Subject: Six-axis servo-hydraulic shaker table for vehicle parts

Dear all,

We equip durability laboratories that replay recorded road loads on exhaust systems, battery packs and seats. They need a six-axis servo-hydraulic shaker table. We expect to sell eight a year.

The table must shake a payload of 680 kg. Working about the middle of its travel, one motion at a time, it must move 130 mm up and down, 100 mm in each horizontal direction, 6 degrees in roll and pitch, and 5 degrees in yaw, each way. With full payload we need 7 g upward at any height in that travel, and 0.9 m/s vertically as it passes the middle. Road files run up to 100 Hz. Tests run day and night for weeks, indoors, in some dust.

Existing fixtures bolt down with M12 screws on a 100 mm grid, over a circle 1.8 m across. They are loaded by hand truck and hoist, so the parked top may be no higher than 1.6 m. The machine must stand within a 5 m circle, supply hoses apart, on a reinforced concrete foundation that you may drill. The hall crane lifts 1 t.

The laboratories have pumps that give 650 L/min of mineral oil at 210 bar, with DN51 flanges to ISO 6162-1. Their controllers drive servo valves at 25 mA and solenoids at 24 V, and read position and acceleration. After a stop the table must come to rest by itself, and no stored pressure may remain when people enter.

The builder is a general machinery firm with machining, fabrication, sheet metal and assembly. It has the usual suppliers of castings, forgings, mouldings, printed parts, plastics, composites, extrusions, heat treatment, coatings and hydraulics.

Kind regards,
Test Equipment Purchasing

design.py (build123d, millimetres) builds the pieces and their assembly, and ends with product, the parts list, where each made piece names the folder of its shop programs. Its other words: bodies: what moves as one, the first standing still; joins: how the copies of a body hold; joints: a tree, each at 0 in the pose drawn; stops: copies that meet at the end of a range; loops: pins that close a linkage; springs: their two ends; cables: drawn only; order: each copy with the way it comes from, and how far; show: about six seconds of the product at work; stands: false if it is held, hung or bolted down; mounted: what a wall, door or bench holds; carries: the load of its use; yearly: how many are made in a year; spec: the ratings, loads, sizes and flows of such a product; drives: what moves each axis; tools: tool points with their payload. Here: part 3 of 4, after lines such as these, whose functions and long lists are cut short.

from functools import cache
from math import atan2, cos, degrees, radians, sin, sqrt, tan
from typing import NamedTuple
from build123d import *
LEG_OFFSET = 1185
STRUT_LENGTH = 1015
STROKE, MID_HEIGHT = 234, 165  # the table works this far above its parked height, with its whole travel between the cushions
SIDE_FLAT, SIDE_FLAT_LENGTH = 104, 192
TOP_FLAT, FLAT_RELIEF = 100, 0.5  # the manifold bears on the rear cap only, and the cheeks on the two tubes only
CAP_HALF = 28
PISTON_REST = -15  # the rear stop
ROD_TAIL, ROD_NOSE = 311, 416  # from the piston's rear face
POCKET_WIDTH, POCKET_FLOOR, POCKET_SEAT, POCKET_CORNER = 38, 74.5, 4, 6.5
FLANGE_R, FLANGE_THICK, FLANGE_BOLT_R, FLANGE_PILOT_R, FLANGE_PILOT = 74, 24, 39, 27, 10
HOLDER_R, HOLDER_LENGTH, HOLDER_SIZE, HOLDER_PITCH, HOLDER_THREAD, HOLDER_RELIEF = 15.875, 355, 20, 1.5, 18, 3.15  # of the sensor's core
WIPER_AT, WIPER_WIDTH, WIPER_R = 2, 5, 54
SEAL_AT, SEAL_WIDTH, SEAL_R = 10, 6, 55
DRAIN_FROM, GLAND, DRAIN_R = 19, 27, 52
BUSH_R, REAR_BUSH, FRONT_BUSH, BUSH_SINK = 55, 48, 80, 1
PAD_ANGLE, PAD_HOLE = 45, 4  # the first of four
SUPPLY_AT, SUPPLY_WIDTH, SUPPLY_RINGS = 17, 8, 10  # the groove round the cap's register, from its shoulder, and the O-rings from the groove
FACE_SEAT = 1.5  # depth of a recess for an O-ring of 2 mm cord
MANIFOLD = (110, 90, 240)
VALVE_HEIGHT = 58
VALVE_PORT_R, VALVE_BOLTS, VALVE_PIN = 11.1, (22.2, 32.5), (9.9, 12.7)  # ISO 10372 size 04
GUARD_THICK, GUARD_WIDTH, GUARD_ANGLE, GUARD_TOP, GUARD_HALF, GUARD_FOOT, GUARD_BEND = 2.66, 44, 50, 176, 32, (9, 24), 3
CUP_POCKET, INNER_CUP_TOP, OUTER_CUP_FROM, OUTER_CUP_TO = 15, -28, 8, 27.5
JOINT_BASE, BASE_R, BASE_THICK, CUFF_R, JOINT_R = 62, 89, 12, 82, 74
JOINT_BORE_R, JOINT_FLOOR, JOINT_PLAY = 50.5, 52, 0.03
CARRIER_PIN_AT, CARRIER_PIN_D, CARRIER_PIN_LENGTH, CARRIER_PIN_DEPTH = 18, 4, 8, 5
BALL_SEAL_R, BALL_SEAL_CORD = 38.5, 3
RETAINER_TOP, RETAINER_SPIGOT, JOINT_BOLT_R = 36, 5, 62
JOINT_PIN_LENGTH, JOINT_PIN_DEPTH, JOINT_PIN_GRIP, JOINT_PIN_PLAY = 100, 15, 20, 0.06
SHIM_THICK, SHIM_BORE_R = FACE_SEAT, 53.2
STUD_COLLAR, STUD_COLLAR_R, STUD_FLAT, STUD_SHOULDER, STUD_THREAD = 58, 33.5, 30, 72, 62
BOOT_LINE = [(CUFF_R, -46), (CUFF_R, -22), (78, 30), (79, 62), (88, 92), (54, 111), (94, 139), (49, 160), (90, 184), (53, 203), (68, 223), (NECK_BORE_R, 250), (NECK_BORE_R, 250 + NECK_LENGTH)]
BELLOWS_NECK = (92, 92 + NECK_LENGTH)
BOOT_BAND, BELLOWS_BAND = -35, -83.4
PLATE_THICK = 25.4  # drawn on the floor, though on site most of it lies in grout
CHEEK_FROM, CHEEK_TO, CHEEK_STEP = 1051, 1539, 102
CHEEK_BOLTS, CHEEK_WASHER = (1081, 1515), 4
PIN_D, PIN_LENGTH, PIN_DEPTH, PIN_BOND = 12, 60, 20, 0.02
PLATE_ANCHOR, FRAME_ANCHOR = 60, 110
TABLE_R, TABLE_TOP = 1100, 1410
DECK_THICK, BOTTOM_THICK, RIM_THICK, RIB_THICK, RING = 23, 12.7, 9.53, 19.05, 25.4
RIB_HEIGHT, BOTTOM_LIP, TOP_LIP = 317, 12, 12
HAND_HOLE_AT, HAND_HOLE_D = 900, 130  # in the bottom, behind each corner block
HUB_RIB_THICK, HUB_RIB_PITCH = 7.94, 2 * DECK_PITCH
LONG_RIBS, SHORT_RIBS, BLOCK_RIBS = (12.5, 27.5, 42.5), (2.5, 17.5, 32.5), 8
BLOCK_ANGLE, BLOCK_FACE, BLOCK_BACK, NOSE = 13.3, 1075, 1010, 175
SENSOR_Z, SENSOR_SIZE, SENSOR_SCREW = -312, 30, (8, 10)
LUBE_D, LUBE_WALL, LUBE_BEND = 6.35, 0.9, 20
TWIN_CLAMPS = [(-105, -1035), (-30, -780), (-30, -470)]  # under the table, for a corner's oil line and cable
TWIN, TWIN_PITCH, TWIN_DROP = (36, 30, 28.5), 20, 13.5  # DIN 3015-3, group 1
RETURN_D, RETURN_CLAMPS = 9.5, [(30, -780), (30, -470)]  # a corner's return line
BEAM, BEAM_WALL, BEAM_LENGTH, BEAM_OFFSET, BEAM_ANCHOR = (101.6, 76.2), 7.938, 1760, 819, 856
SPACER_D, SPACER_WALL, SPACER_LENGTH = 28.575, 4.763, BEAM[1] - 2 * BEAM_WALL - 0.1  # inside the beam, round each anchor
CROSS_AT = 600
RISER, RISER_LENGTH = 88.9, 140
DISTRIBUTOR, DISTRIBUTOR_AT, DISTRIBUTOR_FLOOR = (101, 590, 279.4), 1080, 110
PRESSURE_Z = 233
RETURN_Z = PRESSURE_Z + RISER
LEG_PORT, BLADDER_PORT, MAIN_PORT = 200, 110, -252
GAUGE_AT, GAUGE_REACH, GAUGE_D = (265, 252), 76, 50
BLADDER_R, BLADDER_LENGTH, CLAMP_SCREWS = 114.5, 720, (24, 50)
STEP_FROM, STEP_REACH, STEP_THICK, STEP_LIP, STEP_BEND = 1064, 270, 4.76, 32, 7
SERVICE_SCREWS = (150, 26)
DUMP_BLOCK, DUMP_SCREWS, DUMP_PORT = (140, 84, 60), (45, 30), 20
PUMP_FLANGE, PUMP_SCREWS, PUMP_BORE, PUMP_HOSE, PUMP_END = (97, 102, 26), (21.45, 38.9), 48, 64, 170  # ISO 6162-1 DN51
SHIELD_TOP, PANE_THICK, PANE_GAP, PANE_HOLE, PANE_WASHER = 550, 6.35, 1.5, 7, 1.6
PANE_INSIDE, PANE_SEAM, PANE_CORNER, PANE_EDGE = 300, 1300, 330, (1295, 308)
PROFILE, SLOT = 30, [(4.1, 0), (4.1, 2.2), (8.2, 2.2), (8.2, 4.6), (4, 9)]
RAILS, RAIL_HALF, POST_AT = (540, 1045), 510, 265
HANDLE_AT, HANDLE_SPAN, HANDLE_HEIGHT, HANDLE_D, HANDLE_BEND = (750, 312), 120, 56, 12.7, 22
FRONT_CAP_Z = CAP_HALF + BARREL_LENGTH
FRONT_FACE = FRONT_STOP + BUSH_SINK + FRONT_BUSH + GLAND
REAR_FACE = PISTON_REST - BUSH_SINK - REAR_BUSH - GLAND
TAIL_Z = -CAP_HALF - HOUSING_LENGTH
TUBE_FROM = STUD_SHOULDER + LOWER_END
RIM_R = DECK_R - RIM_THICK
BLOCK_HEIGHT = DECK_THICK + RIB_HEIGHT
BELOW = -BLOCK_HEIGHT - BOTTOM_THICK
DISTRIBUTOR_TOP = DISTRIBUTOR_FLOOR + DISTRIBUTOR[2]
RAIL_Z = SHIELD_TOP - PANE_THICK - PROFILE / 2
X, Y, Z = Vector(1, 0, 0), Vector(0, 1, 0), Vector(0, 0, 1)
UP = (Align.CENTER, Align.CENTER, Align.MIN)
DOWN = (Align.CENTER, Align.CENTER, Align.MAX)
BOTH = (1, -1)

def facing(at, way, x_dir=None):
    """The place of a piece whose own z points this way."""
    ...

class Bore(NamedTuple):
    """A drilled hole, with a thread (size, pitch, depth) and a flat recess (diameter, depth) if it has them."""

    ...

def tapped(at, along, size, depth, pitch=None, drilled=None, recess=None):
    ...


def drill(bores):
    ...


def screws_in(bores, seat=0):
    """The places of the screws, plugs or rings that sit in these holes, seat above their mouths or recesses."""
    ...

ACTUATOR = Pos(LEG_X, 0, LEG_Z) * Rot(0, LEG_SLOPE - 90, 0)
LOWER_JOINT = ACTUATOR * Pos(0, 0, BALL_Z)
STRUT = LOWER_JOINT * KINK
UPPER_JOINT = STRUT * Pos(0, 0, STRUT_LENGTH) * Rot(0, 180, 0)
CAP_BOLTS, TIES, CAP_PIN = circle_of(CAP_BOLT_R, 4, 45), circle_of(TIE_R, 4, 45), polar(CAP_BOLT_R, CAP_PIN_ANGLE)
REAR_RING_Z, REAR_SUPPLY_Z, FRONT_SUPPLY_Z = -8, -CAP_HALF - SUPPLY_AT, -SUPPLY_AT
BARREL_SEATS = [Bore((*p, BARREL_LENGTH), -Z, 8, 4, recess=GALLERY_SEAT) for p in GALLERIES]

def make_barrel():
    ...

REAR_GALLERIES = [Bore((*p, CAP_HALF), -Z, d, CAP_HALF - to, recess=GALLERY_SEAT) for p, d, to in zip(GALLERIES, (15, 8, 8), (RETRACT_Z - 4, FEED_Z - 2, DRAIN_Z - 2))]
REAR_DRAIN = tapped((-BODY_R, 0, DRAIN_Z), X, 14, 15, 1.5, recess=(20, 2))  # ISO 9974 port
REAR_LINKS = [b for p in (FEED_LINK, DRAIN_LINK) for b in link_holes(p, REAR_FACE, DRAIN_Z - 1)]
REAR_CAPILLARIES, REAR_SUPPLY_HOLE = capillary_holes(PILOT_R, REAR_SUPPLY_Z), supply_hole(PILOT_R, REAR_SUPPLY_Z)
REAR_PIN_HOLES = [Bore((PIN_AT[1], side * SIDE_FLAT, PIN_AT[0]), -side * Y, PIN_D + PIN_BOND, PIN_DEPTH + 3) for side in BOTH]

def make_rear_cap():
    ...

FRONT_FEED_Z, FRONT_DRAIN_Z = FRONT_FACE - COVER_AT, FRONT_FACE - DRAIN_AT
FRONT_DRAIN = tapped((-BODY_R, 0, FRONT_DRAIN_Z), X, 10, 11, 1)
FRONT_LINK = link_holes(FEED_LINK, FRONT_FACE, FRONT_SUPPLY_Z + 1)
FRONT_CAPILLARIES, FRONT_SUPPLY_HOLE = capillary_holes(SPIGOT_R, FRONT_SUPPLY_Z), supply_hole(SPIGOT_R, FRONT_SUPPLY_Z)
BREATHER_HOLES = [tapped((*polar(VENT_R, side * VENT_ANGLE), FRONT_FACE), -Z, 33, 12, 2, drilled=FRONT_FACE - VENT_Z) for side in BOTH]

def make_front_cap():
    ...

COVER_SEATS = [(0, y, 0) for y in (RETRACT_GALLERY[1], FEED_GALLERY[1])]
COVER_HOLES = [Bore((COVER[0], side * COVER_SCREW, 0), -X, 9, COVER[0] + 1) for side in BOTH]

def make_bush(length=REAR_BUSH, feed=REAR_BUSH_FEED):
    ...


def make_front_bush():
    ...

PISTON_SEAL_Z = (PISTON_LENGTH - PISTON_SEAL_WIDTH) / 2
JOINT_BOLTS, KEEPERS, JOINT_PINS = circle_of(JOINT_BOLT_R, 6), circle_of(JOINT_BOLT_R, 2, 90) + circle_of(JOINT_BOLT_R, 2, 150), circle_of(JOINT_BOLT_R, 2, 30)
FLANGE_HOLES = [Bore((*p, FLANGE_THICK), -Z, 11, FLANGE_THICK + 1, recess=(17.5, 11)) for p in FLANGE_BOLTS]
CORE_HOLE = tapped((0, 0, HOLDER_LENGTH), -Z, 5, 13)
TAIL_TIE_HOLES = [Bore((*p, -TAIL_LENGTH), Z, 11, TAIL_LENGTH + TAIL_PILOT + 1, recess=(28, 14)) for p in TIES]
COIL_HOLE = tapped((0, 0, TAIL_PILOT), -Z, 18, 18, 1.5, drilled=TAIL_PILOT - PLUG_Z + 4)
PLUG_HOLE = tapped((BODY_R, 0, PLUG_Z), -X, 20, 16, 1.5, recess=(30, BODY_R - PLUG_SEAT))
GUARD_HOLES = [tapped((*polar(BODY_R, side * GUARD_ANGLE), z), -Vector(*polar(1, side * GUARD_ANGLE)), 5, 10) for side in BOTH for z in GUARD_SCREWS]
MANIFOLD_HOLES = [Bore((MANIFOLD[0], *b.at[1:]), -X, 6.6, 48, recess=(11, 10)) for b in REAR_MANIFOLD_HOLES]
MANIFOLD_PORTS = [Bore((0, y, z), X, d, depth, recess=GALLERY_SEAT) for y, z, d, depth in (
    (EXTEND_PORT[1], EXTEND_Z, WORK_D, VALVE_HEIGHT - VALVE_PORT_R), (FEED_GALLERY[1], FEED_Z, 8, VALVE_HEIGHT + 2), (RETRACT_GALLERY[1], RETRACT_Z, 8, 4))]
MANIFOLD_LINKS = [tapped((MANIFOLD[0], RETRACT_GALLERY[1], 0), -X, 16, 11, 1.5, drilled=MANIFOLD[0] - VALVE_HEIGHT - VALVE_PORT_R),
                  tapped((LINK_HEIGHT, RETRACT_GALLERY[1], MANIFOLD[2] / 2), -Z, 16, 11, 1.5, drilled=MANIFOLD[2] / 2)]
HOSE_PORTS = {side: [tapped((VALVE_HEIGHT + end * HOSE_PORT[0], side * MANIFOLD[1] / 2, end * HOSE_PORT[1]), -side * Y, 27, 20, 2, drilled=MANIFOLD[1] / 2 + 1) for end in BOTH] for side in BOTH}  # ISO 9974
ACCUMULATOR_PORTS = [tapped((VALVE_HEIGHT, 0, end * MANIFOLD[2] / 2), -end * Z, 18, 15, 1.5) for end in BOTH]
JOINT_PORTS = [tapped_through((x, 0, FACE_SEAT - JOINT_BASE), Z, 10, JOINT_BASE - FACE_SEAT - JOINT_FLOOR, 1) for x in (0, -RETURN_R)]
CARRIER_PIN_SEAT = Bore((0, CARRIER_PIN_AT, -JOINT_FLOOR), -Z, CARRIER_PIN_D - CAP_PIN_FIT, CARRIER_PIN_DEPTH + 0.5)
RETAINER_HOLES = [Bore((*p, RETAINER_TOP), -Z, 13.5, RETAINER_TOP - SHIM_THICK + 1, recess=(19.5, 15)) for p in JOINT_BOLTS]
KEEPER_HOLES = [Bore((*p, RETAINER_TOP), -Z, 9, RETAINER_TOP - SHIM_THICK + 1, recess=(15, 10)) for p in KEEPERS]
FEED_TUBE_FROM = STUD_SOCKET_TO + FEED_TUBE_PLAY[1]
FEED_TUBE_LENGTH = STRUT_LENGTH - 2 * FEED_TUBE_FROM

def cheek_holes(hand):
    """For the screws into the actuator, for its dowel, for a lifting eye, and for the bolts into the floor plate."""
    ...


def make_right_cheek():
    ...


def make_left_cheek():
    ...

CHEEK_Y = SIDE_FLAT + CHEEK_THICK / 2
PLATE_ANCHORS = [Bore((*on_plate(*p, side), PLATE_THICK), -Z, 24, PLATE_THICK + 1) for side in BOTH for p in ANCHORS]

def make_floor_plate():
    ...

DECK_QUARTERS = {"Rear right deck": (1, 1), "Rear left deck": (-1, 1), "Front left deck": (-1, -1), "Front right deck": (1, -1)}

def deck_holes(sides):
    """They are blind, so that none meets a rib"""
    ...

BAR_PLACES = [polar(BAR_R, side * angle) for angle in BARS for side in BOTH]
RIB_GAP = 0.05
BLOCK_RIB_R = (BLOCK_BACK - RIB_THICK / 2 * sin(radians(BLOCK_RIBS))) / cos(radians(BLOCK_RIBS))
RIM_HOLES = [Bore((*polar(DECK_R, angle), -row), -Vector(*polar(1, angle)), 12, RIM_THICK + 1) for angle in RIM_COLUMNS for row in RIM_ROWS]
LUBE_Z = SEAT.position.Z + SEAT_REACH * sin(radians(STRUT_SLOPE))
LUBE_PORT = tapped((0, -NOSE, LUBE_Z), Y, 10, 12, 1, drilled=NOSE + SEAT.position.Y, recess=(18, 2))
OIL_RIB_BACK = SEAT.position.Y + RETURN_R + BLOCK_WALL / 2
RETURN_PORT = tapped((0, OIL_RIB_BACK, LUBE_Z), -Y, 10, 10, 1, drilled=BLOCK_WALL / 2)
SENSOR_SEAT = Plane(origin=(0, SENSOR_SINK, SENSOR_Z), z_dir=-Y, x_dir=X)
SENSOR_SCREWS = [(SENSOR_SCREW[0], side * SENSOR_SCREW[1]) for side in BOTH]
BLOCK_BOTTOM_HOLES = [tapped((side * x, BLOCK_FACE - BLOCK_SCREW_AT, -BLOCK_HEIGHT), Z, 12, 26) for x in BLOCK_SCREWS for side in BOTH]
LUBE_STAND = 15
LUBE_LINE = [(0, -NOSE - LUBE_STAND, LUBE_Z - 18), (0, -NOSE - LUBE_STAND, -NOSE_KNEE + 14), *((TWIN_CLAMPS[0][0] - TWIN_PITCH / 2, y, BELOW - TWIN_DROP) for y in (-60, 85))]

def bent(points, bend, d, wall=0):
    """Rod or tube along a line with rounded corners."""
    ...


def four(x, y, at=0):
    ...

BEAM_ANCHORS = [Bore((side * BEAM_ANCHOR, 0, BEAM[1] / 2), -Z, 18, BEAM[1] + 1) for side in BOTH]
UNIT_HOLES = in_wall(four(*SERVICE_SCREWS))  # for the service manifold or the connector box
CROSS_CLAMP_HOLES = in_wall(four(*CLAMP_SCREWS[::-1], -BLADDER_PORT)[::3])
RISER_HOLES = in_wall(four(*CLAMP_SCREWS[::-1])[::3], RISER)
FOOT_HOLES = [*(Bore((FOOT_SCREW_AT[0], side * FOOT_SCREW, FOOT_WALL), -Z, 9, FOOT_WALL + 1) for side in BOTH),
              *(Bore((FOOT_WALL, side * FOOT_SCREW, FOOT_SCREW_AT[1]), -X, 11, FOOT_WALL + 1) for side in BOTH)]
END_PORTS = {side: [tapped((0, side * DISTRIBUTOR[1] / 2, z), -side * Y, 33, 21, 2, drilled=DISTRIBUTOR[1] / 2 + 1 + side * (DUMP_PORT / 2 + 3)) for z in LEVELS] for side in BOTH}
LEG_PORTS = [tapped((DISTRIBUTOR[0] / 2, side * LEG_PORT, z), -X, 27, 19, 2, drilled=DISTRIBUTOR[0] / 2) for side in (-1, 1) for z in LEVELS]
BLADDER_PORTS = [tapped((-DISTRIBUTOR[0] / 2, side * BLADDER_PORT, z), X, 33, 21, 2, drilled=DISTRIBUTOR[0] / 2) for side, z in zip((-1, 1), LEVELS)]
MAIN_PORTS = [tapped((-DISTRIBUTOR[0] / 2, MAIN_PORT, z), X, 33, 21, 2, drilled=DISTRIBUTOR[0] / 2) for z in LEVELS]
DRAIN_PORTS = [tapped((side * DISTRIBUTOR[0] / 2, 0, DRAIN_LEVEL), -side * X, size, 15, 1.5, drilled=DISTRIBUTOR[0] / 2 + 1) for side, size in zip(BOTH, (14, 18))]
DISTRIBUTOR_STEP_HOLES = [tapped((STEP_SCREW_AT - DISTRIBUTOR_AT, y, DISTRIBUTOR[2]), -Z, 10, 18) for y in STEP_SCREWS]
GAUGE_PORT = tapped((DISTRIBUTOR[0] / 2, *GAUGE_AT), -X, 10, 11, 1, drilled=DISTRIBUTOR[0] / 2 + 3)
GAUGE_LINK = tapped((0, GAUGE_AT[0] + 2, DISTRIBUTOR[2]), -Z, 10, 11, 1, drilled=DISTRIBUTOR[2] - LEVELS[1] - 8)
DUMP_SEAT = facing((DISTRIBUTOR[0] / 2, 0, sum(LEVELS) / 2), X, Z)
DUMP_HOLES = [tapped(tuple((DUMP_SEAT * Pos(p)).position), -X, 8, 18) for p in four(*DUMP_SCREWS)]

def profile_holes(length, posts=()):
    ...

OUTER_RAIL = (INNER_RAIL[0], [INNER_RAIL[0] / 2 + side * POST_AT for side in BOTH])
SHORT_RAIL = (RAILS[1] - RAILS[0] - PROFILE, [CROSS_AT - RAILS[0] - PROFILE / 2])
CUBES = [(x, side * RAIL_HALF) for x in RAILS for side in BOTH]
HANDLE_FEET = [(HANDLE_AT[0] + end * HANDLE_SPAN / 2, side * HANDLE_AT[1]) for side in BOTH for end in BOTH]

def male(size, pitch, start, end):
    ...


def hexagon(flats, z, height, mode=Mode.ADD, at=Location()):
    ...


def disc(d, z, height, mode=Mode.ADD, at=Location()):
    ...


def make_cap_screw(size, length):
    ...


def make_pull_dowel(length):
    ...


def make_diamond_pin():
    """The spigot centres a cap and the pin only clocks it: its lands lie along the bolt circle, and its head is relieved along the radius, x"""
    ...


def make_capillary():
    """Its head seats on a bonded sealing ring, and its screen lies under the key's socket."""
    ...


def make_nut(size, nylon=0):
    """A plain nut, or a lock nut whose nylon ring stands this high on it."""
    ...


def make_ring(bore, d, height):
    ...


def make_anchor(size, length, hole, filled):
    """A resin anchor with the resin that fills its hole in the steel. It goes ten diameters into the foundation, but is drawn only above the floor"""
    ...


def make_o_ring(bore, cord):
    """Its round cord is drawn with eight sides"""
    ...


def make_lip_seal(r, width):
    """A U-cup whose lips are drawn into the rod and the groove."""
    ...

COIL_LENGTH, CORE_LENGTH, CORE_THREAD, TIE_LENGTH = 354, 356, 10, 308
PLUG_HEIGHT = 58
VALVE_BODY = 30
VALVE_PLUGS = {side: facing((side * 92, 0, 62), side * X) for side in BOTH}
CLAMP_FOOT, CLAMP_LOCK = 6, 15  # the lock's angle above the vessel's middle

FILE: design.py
def make_bladder_clamp():
    centre = facing((0, 0, PRESSURE_Z - BEAM[1]), X)
    lock = Pos(centre.position) * Rot(CLAMP_LOCK, 0, 0) * Pos(0, BLADDER_R + 17)
    with BuildPart() as clamp:
        Box(72, 130, CLAMP_FOOT, align=UP)
        Box(12, 130, 70, align=UP)
        disc(2 * BLADDER_R + 6, -14, 28, at=centre)
        with Locations(*[lock * Pos(0, 0, side * 9) for side in BOTH]):  # lugs and draw bolt
            Box(28, 34, 5)
        disc(8, -70, 90, at=lock)
        for z in (-18.5, 11.5):
            hexagon(13, z, 7, at=lock)
        disc(2 * BLADDER_R, -15, 30, Mode.SUBTRACT, centre)
        drill([Bore((y, x, 0), Z, 10, CLAMP_FOOT + 1) for x, y in CLAMP_HOLES])
    return clamp.part


CLAMP_HOLES = [(x, -y) for x, y in four(*CLAMP_SCREWS[::-1])[::3]]


class HoseEnd(NamedTuple):
    """A port stud with swivel nut and crimped ferrule; an elbow turns toward x after its stem."""

    thread: float
    pitch: float
    flats: float
    hose: float
    length: float
    angle: float = 0
    stem: float = 14

    def mouth(self):
        return Pos(0, 0, self.stem) * Rot(0, self.angle, 0) * Pos(0, 0, self.length)

    def stud(self):
        return round(0.55 * self.thread + 2)

    def threads(self):
        return male(self.thread, self.pitch, 0, -self.stud())


MAIN_END, MAIN_ELBOW = HoseEnd(33, 2, 46, 46, 120), HoseEnd(33, 2, 46, 46, 150, 60, 62)
LEG_END, LEG_ELBOW = HoseEnd(27, 2, 32, 30, 92), HoseEnd(27, 2, 32, 30, 112, 45, 34)
DRAIN_END, SUMP_END = HoseEnd(14, 1.5, 17, 14, 44, stem=6), HoseEnd(18, 1.5, 22, 20, 56, stem=8)


def make_hose_end(end):
    stud, mouth = end.stud(), end.mouth()
    line = [(0, 0, -stud), (0, 0, end.stem), tuple(mouth.position)]
    ferrule = min(1.7 * end.hose, 0.55 * end.length)
    with BuildPart() as fitting:
        disc(end.thread, -stud, stud)
        hexagon(end.flats - 3 * (end.thread > 30), 0, 0.4 * end.thread)
        add(bent(line, end.thread, 0.9 * end.thread) if end.angle else Pos(0, 0, -stud) * Cylinder(0.45 * end.thread, stud + end.stem + end.length, align=UP, mode=Mode.PRIVATE))
        hexagon(end.flats, -ferrule - 0.9 * end.thread, 0.7 * end.thread, at=mouth)
        disc(1.18 * end.hose, -ferrule, ferrule, at=mouth)
        add(bent(line, end.thread, 0.7 * end.thread) if end.angle else Pos(0, 0, -stud) * Cylinder(0.35 * end.thread, stud + end.stem + end.length, align=UP, mode=Mode.PRIVATE), mode=Mode.SUBTRACT)
    return fitting.part


def make_return_gauge():
    """On its stem along z, with the dial toward x."""
    with BuildPart() as gauge:
        disc(10, -8, GAUGE_REACH)
        hexagon(14, 0, 10)
        hexagon(17, 24, 18)
        dial = facing((0, 0, GAUGE_REACH), X)
        disc(GAUGE_D, -22, 28, at=dial)
        disc(GAUGE_D + 3, 4, 4, at=dial)
        disc(GAUGE_D - 4, 7, 1, Mode.SUBTRACT, dial)
    return gauge.part


def make_pump_hose_end():
    with BuildPart() as fitting:
        with BuildSketch():
            RectangleRounded(*PUMP_FLANGE[:2], 24)
        extrude(amount=PUMP_FLANGE[2])
        disc(PUMP_BORE + 12, 0, PUMP_END)
        disc(PUMP_HOSE + 6, PUMP_END - 85, 85)
        disc(PUMP_BORE, 0, PUMP_END, Mode.SUBTRACT)
        drill([Bore((*p, 0), Z, 13.5, PUMP_FLANGE[2] + 1) for p in four(*PUMP_SCREWS)])
    return fitting.part


DUMP_PLUG = facing((-20, 52, DUMP_BLOCK[2] + 45), Y)


def make_dump_block():
    """Without current it opens the pressure gallery, and with it the accumulators, to the return"""
    with BuildPart() as block:
        Box(*DUMP_BLOCK, align=UP)
        hexagon(32, DUMP_BLOCK[2], 14, at=Pos(-20, 0))
        disc(40, DUMP_BLOCK[2] + 14, 60, at=Pos(-20, 0))  # solenoid
        disc(18, -36, 36, at=DUMP_PLUG)
        hexagon(14, DUMP_BLOCK[2], 16, at=Pos(40, 0))
        disc(42, DUMP_BLOCK[2] + 16, 26, at=Pos(40, 0))  # gauge
        disc(24, 0, 22, at=facing((20, -DUMP_BLOCK[1] / 2, DUMP_BLOCK[2] / 2), -Y))  # hand valve
        drill([*(Bore((*p, 0), Z, 9, DUMP_BLOCK[2] + 1) for p in four(*DUMP_SCREWS)), *(Bore((side * RISER / 2, 0, 0), Z, DUMP_PORT, 20) for side in BOTH)])
    return block.part


TEE_MOUTHS = [facing((0, side * 62, 34), side * Y) for side in (-1, 1)]


def make_drain_tee():
    with BuildPart() as tee:
        disc(14, -10, 54)
        hexagon(17, 0, 7)
        for mouth in TEE_MOUTHS:
            disc(13, -62, 62, at=mouth)
            hexagon(17, -42, 12, at=mouth)
            disc(17, -24, 24, at=mouth)
        for mouth in TEE_MOUTHS:
            disc(8, -62, 62, Mode.SUBTRACT, mouth)
        disc(8.5, -10, 49, Mode.SUBTRACT)
    return tee.part


def make_port_plug(size):
    with BuildPart() as plug:
        disc(size + 6, 0, 4)
        disc(size, -15, 15)
        hexagon(0.44 * size, -6, 10, Mode.SUBTRACT)
    return plug.part


def make_lube_elbow():
    down = facing((0, 0, LUBE_STAND + LUBE_PORT.recess[1]), -X)
    with BuildPart() as elbow:
        disc(10, -8, 8)
        hexagon(14, 0, 6)
        disc(13, 0, LUBE_STAND + 9)
        disc(11, 0, 20, at=down)
        hexagon(14, 16, 14, at=down)
        disc(LUBE_D, 18, 12, Mode.SUBTRACT, down)
        disc(4, 0, 20, Mode.SUBTRACT, down)
        disc(4.5, -8, LUBE_STAND + 13, Mode.SUBTRACT)
    return elbow.part


RETURN_VALVE_LENGTH = 40


def make_return_valve():  # it keeps the struts full while the pump is off
    with BuildPart() as valve:
        disc(10, -8, 9)
        hexagon(17, 1, 12)
        disc(16, 1, RETURN_VALVE_LENGTH - 1)
        disc(6, -8, RETURN_VALVE_LENGTH + 8, Mode.SUBTRACT)
    return valve.part


SENSOR_SOCKETS, SENSOR_SOCKET = [(-7, y) for y in (-9, 0, 9)], 7


def make_accelerometer():
    with BuildPart() as sensor:
        Box(SENSOR_SIZE, SENSOR_SIZE, SENSOR_SIZE, align=UP)
        for p in SENSOR_SOCKETS:
            disc(5, SENSOR_SIZE, SENSOR_SOCKET, at=Pos(p))
        drill([Bore((*p, 0), Z, 4.5, SENSOR_SIZE + 1) for p in SENSOR_SCREWS])
    return sensor.part


UNIT_FOOT = 10


def unit_foot():
    Box(2 * SERVICE_SCREWS[0] + 30, 2 * SERVICE_SCREWS[1] + 24, UNIT_FOOT, align=UP)
    drill([Bore((*p, 0), Z, 9, UNIT_FOOT + 1) for p in four(*SERVICE_SCREWS)])


SERVICE_PORTS = [tapped((*p, z), way, 33, 22, 2) for p, way in (((-70, 65), -Y), ((-130, 0), X), ((130, 0), -X)) for z in (70, 160)]
PUMP_SEATS = [facing((x, -65, 90), -Y, X) for x in (32, -72)]
PUMP_HOLES = [tapped(tuple((seat * Pos(p)).position), Y, 12, 22) for seat in PUMP_SEATS for p in four(*PUMP_SCREWS)]
SERVICE_NIPPLES = [facing((x, 90, z), Y) for z in (50, 110, 170) for x in (20, 60, 100)]
SERVICE_TANK, SERVICE_PLUG = facing((105, -90, 50), -Y), facing((85, 0, 310), Z)


def make_service_manifold():
    with BuildPart() as unit:
        unit_foot()
        with Locations((0, 0, UNIT_FOOT)):
            Box(260, 130, 200, align=UP)
        disc(100, 200, 190, at=Pos(-60, 0))
        for x in (30, 85):
            disc(45, 200, 90, at=Pos(x, 0))
        for nipple in (*SERVICE_NIPPLES, SERVICE_TANK, SERVICE_PLUG):
            disc(18, -30, 30, at=nipple)
        drill([*SERVICE_PORTS, *PUMP_HOLES, *(Bore(tuple(seat.position), Y, PUMP_BORE, 20) for seat in PUMP_SEATS)])
    return unit.part


SOCKETS = [facing((29 * column - 116, 85, 40 + 40 * row), Y) for column in range(9) for row in range(3)]

def make_connector_box():
    with BuildPart() as box:
        unit_foot()
        with Locations((0, 0, UNIT_FOOT)):
            Box(264, 90, 140, align=UP)
        with Locations(*SOCKETS):
            Cylinder(11, 42, align=DOWN)
    return box.part


CUBE_WALL = 3.5


def make_corner_cube():
    """Screws pass out along x and y into the rails; the pane's screw comes from above."""
    with BuildPart() as cube:
        Box(PROFILE, PROFILE, PROFILE)
        for way in (X, Y):
            disc(15, -PROFILE / 2, PROFILE - CUBE_WALL, Mode.SUBTRACT, facing((0, 0, 0), way))
            disc(8.4, 0, PROFILE, Mode.SUBTRACT, facing((0, 0, 0), way))
        disc(6, 0, PROFILE, Mode.SUBTRACT)
    return cube.part


# ---------------------------------------------------------------- Where each copy stands

def each(frames, *spots):
    return [frame * spot for frame in frames for spot in spots or [Location()]]


def level(z):
    return Pos(0, 0, z)


FLIP = Rot(0, 180, 0)
sides = [Rot(0, 0, 120 * k) for k in range(3)]
corners = each(sides, Rot(0, 0, -30))
legs = each(sides, Pos(0, -LEG_OFFSET), Pos(0, -LEG_OFFSET) * Rot(0, 0, 180))
inward = [1, -1] * 3
actuators, struts, joints = each(legs, ACTUATOR), each(legs, STRUT), each(legs, LOWER_JOINT, UPPER_JOINT)
fronts, tails, manifolds = each(actuators, level(FRONT_CAP_Z)), each(actuators, level(TAIL_Z)), each(actuators, Pos(TOP_FLAT, 0))
glands = each(actuators, level(REAR_FACE) * Rot(0, 0, PAD_ANGLE) * FLIP, level(FRONT_CAP_Z + FRONT_FACE) * Rot(0, 0, PAD_ANGLE))
flanges = each(actuators, level(PISTON_REST + ROD_NOSE))
holders = each(flanges, level(-FLANGE_PILOT) * FLIP)
# The ports run straight through the manifold, so the two valves lie turned against each other about the actuator's axis, both with P and the pin at the rear.
valves = {side: each(manifolds, facing((VALVE_HEIGHT, side * MANIFOLD[1] / 2, 0), side * Y, side * X)) for side in BOTH}
covers = each(fronts, Pos(TOP_FLAT, 0, FRONT_FEED_Z))
cheeks = {hand: each(legs, facing((CHEEK_FROM, -hand * SIDE_FLAT, PLATE_THICK), -hand * Y, hand * X)) for hand in BOTH}
ledges = each(legs, *(Pos(x, side * CHEEK_Y, PLATE_THICK + CHEEK_STEP) for side in BOTH for x in CHEEK_BOLTS))
boots, bellows = each(legs, UPPER_JOINT), each(legs, LOWER_JOINT)
sectors, blocks = each(corners, level(TABLE_TOP)), each(sides, Pos(0, -BLOCK_FACE, TABLE_TOP))
sensors = each(blocks, SENSOR_SEAT.location)
beams = each(sides, Pos(0, -BEAM_OFFSET, BEAM[1] / 2))
crosses = each(corners, Pos(CROSS_AT, 0, BEAM[1] / 2) * Rot(0, 0, 90))
risers = each(corners, Pos(CROSS_AT, BLADDER_PORT, BEAM[1] + RISER / 2) * Rot(0, 0, 90))
distributors = each(corners, Pos(DISTRIBUTOR_AT, 0, DISTRIBUTOR_FLOOR))
feet = each(corners, *(Pos(DISTRIBUTOR_AT, side * DISTRIBUTOR[1] / 2, BEAM[1]) * Rot(0, 0, side * 90) for side in BOTH))
connector_box, service = each(beams[1:], level(BEAM[1] / 2))
panes = each(corners, level(SHIELD_TOP - PANE_THICK))
cubes = each(corners, *(Pos(*p, RAIL_Z) * Rot(0, 0, turn) for p, turn in zip(CUBES, (-90, 0, 180, 90))))
outer_rails = each(corners, facing((RAILS[1], PROFILE / 2 - RAIL_HALF, RAIL_Z), Y, Z))
short_rails = each(corners, *(facing((RAILS[0] + PROFILE / 2, side * RAIL_HALF, RAIL_Z), X, Z) for side in BOTH))
long_posts = each(corners, *(Pos(CROSS_AT, side * RAIL_HALF, BEAM[1]) for side in BOTH))
short_posts = each(corners, *(Pos(RAILS[1], side * POST_AT, DISTRIBUTOR_TOP) for side in BOTH))


def ribs(frames, r, angles):
    return each(frames, *(Rot(0, 0, side * angle) * facing((r - RIB_GAP, RIB_THICK / 2, -DECK_THICK), -Y, -X) for angle in angles for side in BOTH))


def hub_ribs(*offsets):
    """Those along y, with their slots downward, and then those along x, with their slots upward."""
    return each([level(TABLE_TOP - DECK_THICK - RIB_HEIGHT / 2)], *(facing(way * (offset - HUB_RIB_THICK / 2), way, along) for way, along in ((X, -Y), (Y, -X)) for offset in offsets))


def elbows(bores, toward):
    return [facing(b.at, -b.along, toward) for b in bores]


places = {
    "Floor plate": corners,
    "Plate anchor": each(corners, *screws_in(PLATE_ANCHORS, -PLATE_THICK)),
    "Anchor washer": each(corners, *screws_in(PLATE_ANCHORS)),
    "Anchor nut": each(corners, *screws_in(PLATE_ANCHORS, 8)),
    "Right cheek": cheeks[1],
    "Left cheek": cheeks[-1],
    "Pedestal washer": ledges,
    "Pedestal bolt": each(ledges, level(CHEEK_WASHER)),
    "Cheek screw": [cheeks[hand][k] * spot for k in range(6) for hand in BOTH for spot in screws_in(cheek_holes(hand)[0])],
    "Cheek dowel": each(actuators, *screws_in(REAR_PIN_HOLES, -PIN_DEPTH)),
    "Barrel": each(actuators, level(CAP_HALF)),
    "Rear cap": actuators,
    "Front cap": fronts,
    "Cap dowel": each(actuators, *(facing((*CAP_PIN, z), way, Vector(*CAP_PIN)) for z, way in ((-CAP_HALF, -Z), (CAP_HALF, -Z), (FRONT_CAP_Z, Z)))),
    "Bush": each(glands[::2], level(-GLAND - REAR_BUSH)),
    "Front bush": each(glands[1::2], level(-GLAND - FRONT_BUSH)),
    "Capillary": each(actuators, *screws_in(REAR_CAPILLARIES), *each([level(FRONT_CAP_Z)], *screws_in(FRONT_CAPILLARIES))),
    "Rod seal": each(glands, level(-SEAL_AT) * FLIP),
    "Wiper": each(glands, level(-WIPER_AT - WIPER_WIDTH)),
    "Spigot seal": each(actuators, level(CAP_HALF + REAR_RING_Z), *(level(FRONT_CAP_Z + FRONT_SUPPLY_Z + way * SUPPLY_RINGS) for way in BOTH)),
    "Pilot seal": each(actuators, *(level(REAR_SUPPLY_Z + way * SUPPLY_RINGS) for way in BOTH)),
    "Gallery seal": each(actuators, *screws_in(REAR_GALLERIES, FACE_SEAT / 2), *each([level(CAP_HALF)], *screws_in(BARREL_SEATS, FACE_SEAT / 2))),
    "Rear cap screw": each(actuators, *(Pos(*p, POCKET_SEAT) * FLIP for p in CAP_BOLTS)),
    "Front cap screw": each(fronts, *(Pos(*p, FRONT_FACE) for p in CAP_BOLTS)),
    "Cap plug": each(actuators, *screws_in(REAR_LINKS[1::2]), *each([level(FRONT_CAP_Z)], *screws_in(FRONT_LINK[1:]))),
    "Drain plug": each(fronts, *screws_in([FRONT_DRAIN], -1)),
    "Breather": each(fronts, *screws_in(BREATHER_HOLES)),
    "Port cover": covers,
    "Cover seal": each(covers, *(facing(p, X) * level(FACE_SEAT / 2) for p in COVER_SEATS)),
    "Cover screw": each(covers, *screws_in(COVER_HOLES)),
    "Piston rod": each(actuators, level(PISTON_REST)),
    "Piston seal": each(actuators, level(PISTON_REST + PISTON_SEAL_Z + 0.1)),
    "Rod flange": flanges,
    "Flange screw": each(flanges, *screws_in(FLANGE_HOLES)),
    "Core holder": holders,
    "LVDT core": each(holders, *screws_in([CORE_HOLE])),
    "Sensor housing": tails,
    "Tie rod": each(actuators, *(Pos(*p, REAR_FACE + 12) for p in TIES)),
    "Tail cap": tails,
    "Tie nut": each(tails, *screws_in(TAIL_TIE_HOLES)),
    "LVDT coil": each(tails, *screws_in([COIL_HOLE])),
    "LVDT plug": each(tails, *screws_in([PLUG_HOLE])),
    "Plug guard": tails,
    "Guard screw": each(tails, *screws_in(GUARD_HOLES, GUARD_THICK)),
    "Valve manifold": manifolds,
    "Manifold seal": each(manifolds, *screws_in(MANIFOLD_PORTS, FACE_SEAT / 2)),
    "Manifold screw": each(manifolds, *screws_in(MANIFOLD_HOLES)),
    "Link plug": each(manifolds, *screws_in(MANIFOLD_LINKS)),
    "Servo valve": valves[1],
    "Opposite servo valve": valves[-1],
    "Valve screw": [valves[side][k] * Pos(*p, VALVE_BODY) for k in range(6) for side in BOTH for p in four(*VALVE_BOLTS)],
    "Valve accumulator": each(manifolds, *screws_in(ACCUMULATOR_PORTS)),
    "Manifold plug": [m * spot for m, side in zip(manifolds, inward) for spot in screws_in(HOSE_PORTS[-side])],
    "Leg elbow": [m * spot for m, side in zip(manifolds, inward) for spot in elbows(HOSE_PORTS[side][::-1], -X)],
    "Actuator drain": each(actuators, *screws_in([REAR_DRAIN])),
    "Joint housing": joints,
    "Joint seal": each(joints[1::2], level(FACE_SEAT / 2 - JOINT_BASE), level(FACE_SEAT / 2 - JOINT_FLOOR) * FLIP),
    "Return seal": each(joints[1::2], level(FACE_SEAT / 2 - JOINT_BASE)),
    "Joint plug": each(joints[::2], *screws_in(JOINT_PORTS)),
    "Joint dowel": each(joints, *(Pos(*p, -JOINT_BASE - JOINT_PIN_DEPTH) for p in JOINT_PINS)),
    "Ball seal": each(joints, level(OUTER_CUP_TO + BALL_SEAL_CORD / 2)),
    "Shim": joints,
    "Retainer seal": each(joints, level(SHIM_THICK / 2)),
    "Disc spring": each(joints, level(-JOINT_FLOOR)),
    "Carrier pin": each(joints, *screws_in([CARRIER_PIN_SEAT], -CARRIER_PIN_DEPTH)),
    "Cup carrier": joints,
    "Inner cup": joints,
    "Outer cup": joints,
    "Retainer": joints,
    "Keeper screw": each(joints, *screws_in(KEEPER_HOLES)),
    "Lower joint screw": each(joints[::2], *screws_in(RETAINER_HOLES)),
    "Upper joint screw": each(joints[1::2], *screws_in(RETAINER_HOLES)),
    "Ball stud": each(legs, STRUT, UPPER_JOINT),
    "Lower strut end": each(struts, level(STUD_SHOULDER)),
    "Upper strut end": each(boots, level(STUD_SHOULDER)),
    "Strut tube": each(struts, level(TUBE_FROM)),
    "Feed tube": each(struts, level(FEED_TUBE_FROM)),
    "Boot": boots,
    "Bellows": bellows,
    "Boot clamp": [boot * level(BOOT_BAND) * Rot(0, 0, -side * 70) for boot, side in zip(boots, 3 * BOTH)],
    "Bellows clamp": each(bellows, level(BELLOWS_BAND) * Rot(0, 0, 180)),
    "Neck clamp": each(legs, STRUT * level(BELLOWS_NECK[1] - 9) * Rot(0, 0, 180), UPPER_JOINT * level(BOOT_LINE[-1][1] - 10)),
    **{quarter: [level(TABLE_TOP - DECK_THICK)] for quarter in DECK_QUARTERS},
    "Deck insert": [Pos(*b.at[:2], TABLE_TOP) for sides in DECK_QUARTERS.values() for b in deck_holes(sides)],
    "Hub": [level(TABLE_TOP - BLOCK_HEIGHT)],
    "Middle hub rib": hub_ribs(0),
    "Side hub rib": hub_ribs(-HUB_RIB_PITCH, HUB_RIB_PITCH),
    "Long rib": ribs(sectors, RIM_R, LONG_RIBS),
    "Short rib": ribs(sectors, RIM_R, SHORT_RIBS),
    "Block rib": ribs(each(sectors, Rot(0, 0, -60)), BLOCK_RIB_R, [BLOCK_RIBS]),
    "Corner block": blocks,
    "Bottom third": each(sectors, level(BELOW)),
    "Block bolt": each(blocks, *screws_in(BLOCK_BOTTOM_HOLES, BOTTOM_THICK)),
    "Rim panel": sectors,
    "Rim bolt": each(sectors, *screws_in(RIM_HOLES)),
    "Edge ring": sectors,
    "Bar sleeve": each(sectors, *(Pos(*p, -BLOCK_HEIGHT) for p in BAR_PLACES)),
    "Bar rod": each(sectors, *(Pos(*p, 15 - RING) for p in BAR_PLACES)),
    "Bar nut": each(sectors, *(Pos(*p, BELOW) * FLIP for p in BAR_PLACES)),
    "Lube elbow": each(blocks, facing((0, LUBE_PORT.recess[1] - NOSE, LUBE_Z), -Y, Z)),
    "Lube pipe": blocks,
    "Lube union": each(blocks, facing(Vector(LUBE_LINE[-1]) - Y * 12, Y)),
    "Twin clamp": each(sides, *(Pos(*p, TABLE_TOP + BELOW) * FLIP for p in TWIN_CLAMPS)),
    "Return valve": each(blocks, *screws_in([RETURN_PORT])),
    "Return clamp": each(sides, *(Pos(*p, TABLE_TOP + BELOW) * FLIP for p in RETURN_CLAMPS)),
    "Twin screw": each(sides, *(Pos(*p, TABLE_TOP + BELOW - TWIN[2]) * FLIP for p in TWIN_CLAMPS + RETURN_CLAMPS)),
    "Accelerometer": sensors,
    "Sensor screw": each(sensors, *(Pos(*p, SENSOR_SIZE) for p in SENSOR_SCREWS)),
    "Front beam": beams[:1],
    "Side beam": beams[1:],
    "Cross beam": crosses,
    "Riser": risers,
    "Anchor spacer": each(beams, *(Rot(0, 0, turn) * Pos(BEAM_ANCHOR, 0, -SPACER_LENGTH / 2) for turn in (0, 180))),
    "Frame anchor": each(beams, *screws_in(BEAM_ANCHORS, -BEAM[1])),
    "Frame washer": each(beams, *screws_in(BEAM_ANCHORS)),
    "Frame nut": each(beams, *screws_in(BEAM_ANCHORS, 3)),
    "Foot": feet,
    "Foot screw": each(feet, *screws_in(FOOT_HOLES[:2])),
    "Block screw": each(feet, *screws_in(FOOT_HOLES[2:])),
    "Distribution block": distributors,
    "Bladder clamp": each(corners, *(Pos(CROSS_AT, side * BLADDER_PORT, BEAM[1] + lift) * Rot(0, 0, turn) for side, lift, turn in ((-1, 0, 180), (1, RISER, 0)))),
    "Clamp screw": [frame * spot for k in range(3) for frame, holes in ((crosses[k], CROSS_CLAMP_HOLES), (risers[k], RISER_HOLES)) for spot in screws_in(holes, CLAMP_FOOT)],
    "Bladder accumulator": each(distributors, *screws_in(BLADDER_PORTS)),
    "Main elbow": [distributors[k] * spot for k, side in ((0, -1), (2, 1), (0, 1), (1, -1), (1, 1), (2, -1)) for spot in elbows(END_PORTS[side], (-X).rotate(Axis.Y, -12))],
    "Main hose end": [*each(distributors[:1], *screws_in(MAIN_PORTS)), *each([service], *screws_in(SERVICE_PORTS))],
    "Main plug": each(distributors[1:], *screws_in(MAIN_PORTS)),
    "Gauge plug": each(distributors, *screws_in([GAUGE_LINK], -1)),
    "Return gauge": each(distributors, facing(GAUGE_PORT.at, X, Z)),
    "Pump hose end": each([service], *PUMP_SEATS),
    "Pump screw": each([service], *screws_in(PUMP_HOLES, PUMP_FLANGE[2])),
    "Dump block": each(distributors, DUMP_SEAT),
    "Dump screw": each(distributors, *screws_in(DUMP_HOLES, DUMP_BLOCK[2])),
    "Leg hose end": each(distributors, *screws_in(LEG_PORTS)),
    "Drain tee": each(distributors, *elbows(DRAIN_PORTS[:1], -Z)),
    "Block drain": each(distributors, *screws_in(DRAIN_PORTS[1:])),
    "Service manifold": [service],
    "Connector box": [connector_box],
    "Unit screw": each(beams[1:], *screws_in(UNIT_HOLES, UNIT_FOOT)),
    "Step plate": each(corners, Pos(STEP_FROM, 0, DISTRIBUTOR_TOP)),
    "Step screw": each(distributors, *screws_in(DISTRIBUTOR_STEP_HOLES, STEP_THICK)),
    "Post stud": [*each(long_posts, level(17)), *each(short_posts, level(15))],
    "Long post": long_posts,
    "Short post": short_posts,
    "Inner rail": each(corners, facing((RAILS[0], PROFILE / 2 - RAIL_HALF, RAIL_Z), Y, Z)),
    "Outer rail": outer_rails,
    "Short rail": short_rails,
    "Rail screw": [*each(outer_rails, *screws_in(profile_holes(*OUTER_RAIL)[1])), *each(short_rails, *screws_in(profile_holes(*SHORT_RAIL)[1]))],
    "Corner cube": cubes,
    "Cube screw": each(cubes, *(facing(way * (PROFILE / 2 - CUBE_WALL), -way) for way in (X, Y))),
    "Pane": each(panes, level(PANE_THICK) * Rot(180, 0, 0), Location()),
    "Pane washer": each(panes, *(Pos(*p, PANE_THICK) for p in CUBES)),
    "Pane screw": each(panes, *(Pos(*p, PANE_THICK + PANE_WASHER) for p in CUBES)),
    "Seam strip": each(sides, facing((0, -2 * PANE_INSIDE, SHIELD_TOP - PANE_THICK / 2), -Y, X)),
    "Handle": each(panes, *(Pos(HANDLE_AT[0], side * HANDLE_AT[1], PANE_THICK) for side in BOTH)),
    "Handle washer": each(panes, *(Pos(*p) * FLIP for p in HANDLE_FEET)),
    "Handle screw": each(panes, *(Pos(*p, -PANE_WASHER) * FLIP for p in HANDLE_FEET)),
}


def copies(piece, shape):
    return [place * shape for place in places[piece]]


def named(piece, share=0, shares=1):
    """The names of a piece's copies: all of them, or one of equal shares."""
    count = len(places[piece]) // shares
    return [f"{piece}-{share * count + k + 1}" for k in range(count)]


def all_named(pieces, share=0, shares=1):
    return [name for piece in pieces for name in named(piece, share, shares)]


def place_of(name):
    piece, _, number = name.rpartition("-")
    return places[piece][int(number) - 1]


def xyz(vector):
    return [round(v, 4) for v in vector]


def way_of(place, way=Z):
    return xyz((place * Pos(way)).position - place.position)


def put(piece, share=0, shares=1, way=Z, travel=60):
    """Steps for a piece's copies, which come from this way in their own frame; those that come from one side share a step."""
    steps = {}
    for name in named(piece, share, shares):
        steps.setdefault(tuple(round(v, 3) + 0 for v in way_of(place_of(name), way)), []).append(name)
    return [{"put": names, "from": way_of(place_of(names[0]), way), "travel": travel} for names in steps.values()]


def one_by_one(piece, way=Z, travel=60):
    count = len(places[piece])
    return [step for k in range(count) for step in put(piece, k, count, way, travel)]


def group(name, steps, way, travel):
    return [{"group": name, "steps": steps}, {"put": [f"@{name}"], "from": way, "travel": travel}]


def cap_steps(piece, bush, k, end):
    """An end cap with its bearing and seals."""
    n = 2 * k + end
    return [{"put": named(piece, k, 6)}, *put(bush, k, 6, -Z, 120), *put("Capillary", n, 12, travel=20), *put("Rod seal", n, 12, -Z, 25), *put("Wiper", n, 12, Z, 15),
            *({"put": [name], "from": way_of(glands[n], -Z), "travel": 10} for name in named("Gallery seal", n, 12))]


def actuator_steps(k):
    def on(piece, way=Z, travel=60):
        return put(piece, k, 6, way, travel)

    axis, up = way_of(actuators[k]), way_of(actuators[k], X)
    dowels = [put("Cap dowel", 3 * k + n, 18, travel=15)[0] for n in range(3)]
    steps = [{"put": named("Barrel", k, 6)}, *dowels[1:], *put("Spigot seal", 3 * k, 18, -Z, 25), *group(f"piston rod {k + 1}", [{"put": named("Piston rod", k, 6)}, *on("Piston seal", Z, 400)], axis, 680),
             *group(f"rear cap {k + 1}", [*cap_steps("Rear cap", "Bush", k, 0), *on("Pilot seal", -Z, 65)], way_of(actuators[k], -Z), 370), *on("Rear cap screw", travel=60),
             *group(f"front cap {k + 1}", [*cap_steps("Front cap", "Front bush", k, 1), *(put("Spigot seal", 3 * k + n, 18, -Z, 60)[0] for n in (1, 2))], axis, 130), *on("Front cap screw", travel=120),
             *on("Cap plug", travel=25), *on("Drain plug", travel=20), *on("Breather"),
             *group(f"flange {k + 1}", [{"put": named("Rod flange", k, 6)}, *on("Core holder", travel=25), *on("LVDT core", travel=15)], axis, HOLDER_LENGTH + CORE_LENGTH + 40), *on("Flange screw"),
             dowels[0], *on("Tie rod", -Z, 30), *on("Sensor housing", -Z, 370),
             *group(f"tail {k + 1}", [{"put": named("Tail cap", k, 6)}, *on("LVDT coil", travel=20), *on("LVDT plug", travel=20), *on("Plug guard", X, 90), *on("Guard screw", travel=15)], way_of(actuators[k], -Z), 400),
             *on("Tie nut", travel=20),
             *({"put": [name], "from": up, "travel": 10} for name in all_named(["Cover seal", "Manifold seal"], k, 6)), *on("Port cover", X, 20), *on("Cover screw", travel=30),
             *on("Valve manifold", X, 20), *on("Manifold screw", travel=125), *on("Manifold plug", travel=20), *on("Link plug", travel=15), *on("Leg elbow", travel=25), *on("Valve accumulator", travel=20),
             *on("Servo valve", travel=20), *on("Opposite servo valve", travel=20), *on("Valve screw", travel=50), *on("Actuator drain", travel=15),
             *on("Right cheek"), *on("Left cheek"), *on("Cheek dowel", travel=80), *on("Cheek screw", travel=70)]
    lift = [0, 0, 140]
    paths = [[lift], [lift, way_of(legs[k], 700 * X)]]
    return [*group(f"actuator {k + 1}", steps, [0, 0, 1], 600), *({"put": [name], "path": paths[n % 2]} for n, name in enumerate(all_named(["Pedestal washer", "Pedestal bolt"], k, 6)))]


def joint_steps(n):
    def on(piece, way=Z, travel=60):
        return put(piece, n, 12, way, travel)

    stud = places["Ball stud"][n]
    retainer = [{"put": named("Retainer", n, 12)}, *on("Ball seal", -Z, 30), *on("Outer cup", -Z, 30)]
    carrier = [{"put": named("Cup carrier", n, 12)}, *on("Inner cup", travel=30)]
    ports = put("Joint seal", n // 2, 6, -Z) + put("Return seal", n // 2, 6, -Z, 10) if n % 2 else put("Joint plug", n // 2, 6, travel=15)
    steps = [{"put": named("Joint housing", n, 12)}, *ports, *on("Carrier pin"), *on("Disc spring"), *group(f"carrier {n + 1}", carrier, way_of(joints[n]), 60), *on("Ball stud", travel=50), *on("Shim", travel=140), *on("Retainer seal", travel=140),
             {"group": f"retainer {n + 1}", "steps": retainer}, {"put": [f"@retainer {n + 1}"], "path": [way_of(joints[n], 2 * RETAINER_SPIGOT * Z), way_of(stud, 140 * Z)]}, *on("Keeper screw", travel=60)]
    return group(f"joint {n + 1}", steps, way_of(stud, -Z), 200)


def joint_screw_steps(k, piece, boot, back):
    """The dowels and screws of a joint go in while its boot is slid back along the strut."""
    names = named("Joint dowel", 2 * k + (back < 0), 12) + named(piece, k, 6)
    return [{"put": [name], "from": way_of(place_of(name)), "travel": 115, "aside": {f"{boot}-{k + 1}": way_of(struts[k], back * Z)}} for name in names]


def strut_steps(k):
    steps = [{"put": named("Strut tube", k, 6)}, *put("Lower strut end", k, 6, -Z, 100), *put("Upper strut end", k, 6, -Z, 100),
             {"put": named("Bellows", k, 6), "from": way_of(struts[k], -Z), "travel": 60}, *put("Boot", k, 6, -Z, 230), *joint_steps(2 * k), *put("Feed tube", k, 6, travel=FEED_TUBE_LENGTH), *joint_steps(2 * k + 1)]
    return [*group(f"strut {k + 1}", steps, way_of(sides[k // 2], -Y), 400), *joint_screw_steps(k, "Lower joint screw", "Bellows", 400)]


def table_steps():
    through_hand_hole = [Y * (BLOCK_FACE - HAND_HOLE_AT - OIL_RIB_BACK), -Z * BLOCK_HEIGHT]
    return [{"put": ["Rear right deck-1"]}, *(step for quarter in list(DECK_QUARTERS)[1:] for step in put(quarter, way=-Z)), *put("Hub", way=-Z, travel=20), *put("Corner block", way=-Z, travel=40),
            *(step for n, way in enumerate((Y, -Y)) for rib in ("Middle hub rib", "Side hub rib") for step in put(rib, n, 2, way, 330)),
            *put("Block rib", way=Y, travel=330), *put("Long rib", way=Y, travel=330), *put("Short rib", way=Y, travel=330), *one_by_one("Bottom third", -Z, 20), *put("Block bolt", travel=40),
            *put("Rim panel", way=X, travel=100), *put("Edge ring", way=X, travel=100), *put("Rim bolt", travel=35), *put("Bar sleeve", way=X, travel=60),
            *put("Bar rod", way=-Z, travel=360), *put("Bar nut", travel=20), *put("Deck insert", travel=25), *put("Accelerometer", travel=200), *put("Sensor screw", travel=50),
            *({"put": [name], "path": [way_of(block, way) for way in through_hand_hole]} for name, block in zip(named("Return valve"), blocks)),
            *put("Lube elbow", travel=15), *put("Lube pipe", way=-Z, travel=15), *put("Twin clamp", way=Y, travel=80), *put("Return clamp"), *put("Twin screw", travel=45), *put("Lube union", travel=20)]


def central_steps():
    frame = [{"put": ["Cross beam-1"]}, *put("Front beam", way=-Y), *put("Side beam", 0, 2, -Y), *put("Cross beam", 1, 3, travel=90), *put("Cross beam", 2, 3, travel=90), *put("Side beam", 1, 2, -Y), *put("Riser"), *put("Anchor spacer", way=X)]
    return [*group("frame", frame, [0, 0, 1], 150), *put("Frame anchor", travel=120), *put("Frame washer"), *put("Frame nut"), *put("Foot"), *put("Foot screw", travel=30),
            *put("Bladder clamp"), *put("Clamp screw", travel=20), *one_by_one("Bladder accumulator", -Z, 480), *put("Distribution block", way=X, travel=150), *put("Block screw", travel=30), *put("Main plug", travel=20), *put("Main elbow", travel=25),
            *put("Leg hose end", travel=20), *put("Drain tee", travel=15), *put("Block drain", travel=15), *put("Service manifold"), *put("Connector box"), *put("Unit screw", travel=25),
            *put("Main hose end", travel=25), *put("Pump hose end"), *put("Pump screw", travel=PUMP_END + 25), *put("Gauge plug", travel=15), *put("Return gauge", travel=15), *put("Dump block"), *put("Dump screw", travel=80), *put("Step plate"), *put("Step screw", travel=30)]


def shield_steps():
    handles = [step for k in range(3) for step in group(f"pane {k + 1}", [{"put": named("Pane", 2 * k, 6)}, *put("Pane", 2 * k + 1, 6, Y, 10), *put("Handle", k, 3),
                                                                           *put("Handle washer", k, 3, travel=10), *put("Handle screw", k, 3, travel=20)], [0, 0, 1], 40)]
    return [*put("Post stud", travel=30), *put("Long post", travel=30), *put("Short post", travel=30), *put("Outer rail", way=X), *put("Short rail", way=X), *put("Rail screw", travel=50),
            *put("Corner cube"), *put("Inner rail", way=X), *put("Cube screw", travel=50), *handles, *put("Pane washer", travel=10), *put("Pane screw", travel=20), *put("Seam strip", travel=720)]

def boot_steps(k):
    return [*joint_screw_steps(k, "Upper joint screw", "Boot", -400), *({"put": [name], "in_place": "opened"} for name in all_named(["Boot clamp", "Bellows clamp", "Neck clamp"], k, 6))]


# ---------------------------------------------------------------- Motion

def strokes(shift=(0, 0, 0), turn=(0, 0, 0)):
    """The six strokes that put the table this far from the middle of its travel."""
    pose = Pos(shift) * level(TABLE_TOP + MID_HEIGHT) * Rot(*turn) * level(-TABLE_TOP)
    moves = {}
    for k in range(6):
        span = (pose * joints[2 * k + 1]).position - joints[2 * k].position
        along = span.dot(Vector(way_of(actuators[k])))
        moves[f"piston {k + 1}"] = round(along - sqrt(STRUT_LENGTH**2 - span.dot(span) + along**2), 1)
    return moves


# ---------------------------------------------------------------- Hoses and cables

def leaves(place, body="frame"):
    return [body, xyz(place.position), way_of(place)]


def enters(place, body="frame"):
    return [body, xyz(place.position), way_of(place, -Z)]


def passes(frame, at, way, body="frame"):
    return [body, xyz((frame * Pos(at)).position), way_of(frame, Vector(way).normalized())]


def line(d, *through, finish="black rubber"):
    return {"d": d, "finish": finish, "through": list(through)}


def mouths(piece, end):
    return each(places[piece], end.mouth())


def leg_lines(k):
    """Pressure, return and drain hoses, two valve cables and the LVDT cable of one leg."""
    leg, side, corner = legs[k], inward[k], (k // 2 - k % 2) % 3
    ends = mouths("Leg hose end", LEG_END)[4 * corner + 2 * (k % 2):]
    lines = [line(LEG_END.hose, leaves(mouths("Leg elbow", LEG_ELBOW)[2 * k + n]), enters(ends[n])) for n in range(2)]
    lines.append(line(DRAIN_END.hose, leaves(mouths("Actuator drain", DRAIN_END)[k]), passes(leg, (1160, side * 30, 160), (-1, 0.4 * side, 0.1)), passes(leg, (1065, side * 140, 195), (-0.3, side, 0)),
                      enters(places["Drain tee"][corner] * TEE_MOUTHS[k % 2])))
    plugs = [(valves[way][k] * VALVE_PLUGS[way], 6, "grey plastic") for way in (side, -side)]
    for n, (plug, d, finish) in enumerate([*plugs, (places["LVDT plug"][k] * level(PLUG_HEIGHT), 7, "black plastic")]):
        lane = -side * (8 + 9 * n)
        loop = ([passes(actuators[k], (300 + 25 * n, side * (105 - 150 * n), -70), (0, 0.6 * side * n, -1)), passes(actuators[k], (190, side * (120 + 10 * n), -190), (-1, 0.2 * side, -0.3)), passes(leg, (1590 + 10 * n, side * (200 + 9 * n), 130), (-0.3, 0.2 * side, -1))] if n < 2 else
                [passes(actuators[k], (215, 0, -420), (0, 0, -1)), passes(actuators[k], (110, side * 60, -505), (-1, 0.7 * side, 0)), passes(leg, (1690, side * 170, 36), (-1, 0.8 * side, 0))])
        floor = [passes(corners[corner], (1640, lane, PLATE_THICK + 5), (-1, 0, 0)), passes(corners[corner], (1340, lane, PLATE_THICK + 5), (-1, 0, 0)), passes(corners[corner], (900, lane, 20), (-1, 0, 0)),
                 passes(corners[corner], (CROSS_AT, lane, BEAM[1] + 14), (-1, 0, 0)), passes(corners[corner], (330, lane, 20 + 8 * corner), (-1, 0, 0))]
        socket = connector_box * SOCKETS[3 * (k + 1) + n]
        lines.append(line(d, leaves(plug), *loop, *floor, enters(socket * level(300)), enters(socket), finish=finish))
    return lines


def table_lines(k):
    """The accelerometer's three leads, their cable and the two nylon oil lines of one corner: in clamps under the table, down through the shield, and with a bight on the floor for the table's travel."""
    under = TABLE_TOP + BELOW - TWIN_DROP

    def clamped(side, clamps):
        return [passes(sides[k], (x + side * TWIN_PITCH / 2, y + end * TWIN[1] / 2, under), Y, "table") for x, y in clamps for end in (-1, 1)]

    splice = (-40, -70, BELOW - 45)
    leads = [line(2, leaves(sensors[k] * Pos(x, y, SENSOR_SIZE + SENSOR_SOCKET), "table"), passes(blocks[k], (-30 - y, -62, SENSOR_Z - 15), -Z, "table"),
                  passes(blocks[k], Vector(splice) - X * y / 4, (-1, 0, -1), "table"), finish="white plastic") for x, y in SENSOR_SOCKETS]
    starts = [[passes(blocks[k], splice, (-1, 0, -1), "table"), *clamped(1, TWIN_CLAMPS)],
              [passes(blocks[k], LUBE_LINE[-1], Y, "table"), *clamped(-1, TWIN_CLAMPS[1:])],
              [leaves(places["Return valve"][k] * level(RETURN_VALVE_LENGTH), "table"), *(passes(sides[k], (x, -HAND_HOLE_AT, TABLE_TOP + z), -Z, "table") for x, z in ((0, BELOW + 130), (10, BELOW + 50))), *clamped(-1, RETURN_CLAMPS)]]
    ends = [connector_box * SOCKETS[k], *(service * SERVICE_NIPPLES[row + k] for row in (3, 6))]
    return leads + [line(d, *start, passes(sides[k], (x, -60, under - 160), -Z, "table"), passes(sides[k], (x, -40, 200), -Z), passes(sides[k], (x, -260, 12), -Y), passes(sides[k], (x + 150, -260, 12), Y),
                         enters(end * level(300)), enters(end), finish="black plastic") for d, x, start, end in zip((6, LUBE_D, RETURN_D), (0, -16, 18), starts, ends)]


def solenoid_line():
    return line(7, leaves(service * SERVICE_PLUG), passes(service, (85, 200, 380), (0, 1, -0.5)), passes(sides[0], (0, 130, 100), (1, -0.2, 0)),
                enters(connector_box * SOCKETS[21] * level(300)), enters(connector_box * SOCKETS[21]), finish="grey plastic")


def dump_line(k):
    socket = connector_box * SOCKETS[22 + k]
    return line(7, leaves(places["Dump block"][k] * DUMP_PLUG), passes(corners[k], (1240, -95, 200), -Z), passes(corners[k], (1180, -45, 45), -X), passes(corners[k], (900, -38, 20), -X),
                passes(corners[k], (CROSS_AT, -35, BEAM[1] + 14), -X), passes(corners[k], (330, -38, 20 + 8 * k), -X), enters(socket * level(300)), enters(socket), finish="grey plastic")


def central_lines():
    bends, straight = mouths("Main elbow", MAIN_ELBOW), mouths("Main hose end", MAIN_END)
    lines = []
    for n, z in enumerate((PRESSURE_Z, RETURN_Z)):
        lines += [line(MAIN_END.hose, leaves(bends[n]), passes(sides[0], (0, -915, z - 85 - 25 * n), -X), enters(bends[2 + n])),
                  line(MAIN_END.hose, leaves(bends[4 + n]), passes(sides[1], (0, -915, z - 85 - 25 * n), X), enters(bends[6 + n])),
                  line(MAIN_END.hose, leaves(straight[2 + n]), passes(sides[0], (-130, 60, 140 + 70 * n), (0.5, -1, 0)), passes(sides[0], (110, -400, 130 + 80 * n), (1, -0.9, 0)), enters(straight[n])),
                  *(line(MAIN_END.hose, leaves(straight[4 + m]), enters(bends[8 + m])) for m in (n, 2 + n)),
                  line(PUMP_HOSE, leaves(places["Pump hose end"][n] * level(PUMP_END)), passes(sides[0], (-1500 + 30 * n, 940 + 70 * n, 35), (-1, 0.5, 0)), passes(sides[0], (-2100, 980 + 70 * n, 35), (-1, -0.3, 0)))]
    lines += [line(SUMP_END.hose, leaves(mouths("Block drain", SUMP_END)[k]), passes(corners[k], (CROSS_AT, 0, BEAM[1] + 40), -X), passes(corners[k], (400, 0, 62 + 20 * m), -X),
                   enters(service * SERVICE_NIPPLES[m] * level(200)), enters(service * SERVICE_NIPPLES[m])) for k, m in enumerate((1, 0, 2))]
    return [*lines, line(SUMP_END.hose, leaves(service * SERVICE_TANK), passes(sides[0], (-1530, 880, 10), (-1, 0.5, 0)), passes(sides[0], (-2100, 920, 10), (-1, -0.3, 0)))]


if __name__ == "__main__":
    assembly = Compound(children=[
        *copies("Floor plate", make_floor_plate()),  # Floor plate
        *copies("Plate anchor", make_anchor(20, PLATE_ANCHOR, PLATE_ANCHORS[0].d, PLATE_THICK)),  # Plate anchor
        *copies("Anchor washer", make_ring(21, 50, 8)),  # Anchor washer
        *copies("Anchor nut", make_nut(20)),  # Anchor nut
        *copies("Right cheek", make_right_cheek()),  # Right cheek
        *copies("Left cheek", make_left_cheek()),  # Left cheek
        *copies("Pedestal washer", make_ring(25, 39, CHEEK_WASHER)),  # Pedestal washer
        *copies("Pedestal bolt", make_cap_screw(24, 130)),  # Pedestal bolt
        *copies("Cheek screw", make_cap_screw(12, 60)),  # Cheek screw
        *copies("Cheek dowel", make_pull_dowel(PIN_LENGTH)),  # Cheek dowel
        *copies("Barrel", make_barrel()),  # Barrel
        *copies("Rear cap", make_rear_cap()),  # Rear cap
        *copies("Front cap", make_front_cap()),  # Front cap
        *copies("Cap dowel", make_diamond_pin()),  # Cap dowel
        *copies("Bush", make_bush()),  # Bush
        *copies("Front bush", make_front_bush()),  # Front bush
        *copies("Capillary", make_capillary()),  # Capillary
        *copies("Rod seal", make_lip_seal(SEAL_R, SEAL_WIDTH)),  # Rod seal
        *copies("Wiper", make_lip_seal(WIPER_R, WIPER_WIDTH)),  # Wiper
        *copies("Spigot seal", make_o_ring(134, 3.5)),  # Spigot seal
        *copies("Pilot seal", make_o_ring(140, 3.5)),  # Pilot seal
        *copies("Gallery seal", make_o_ring(17, 2)),  # Gallery seal
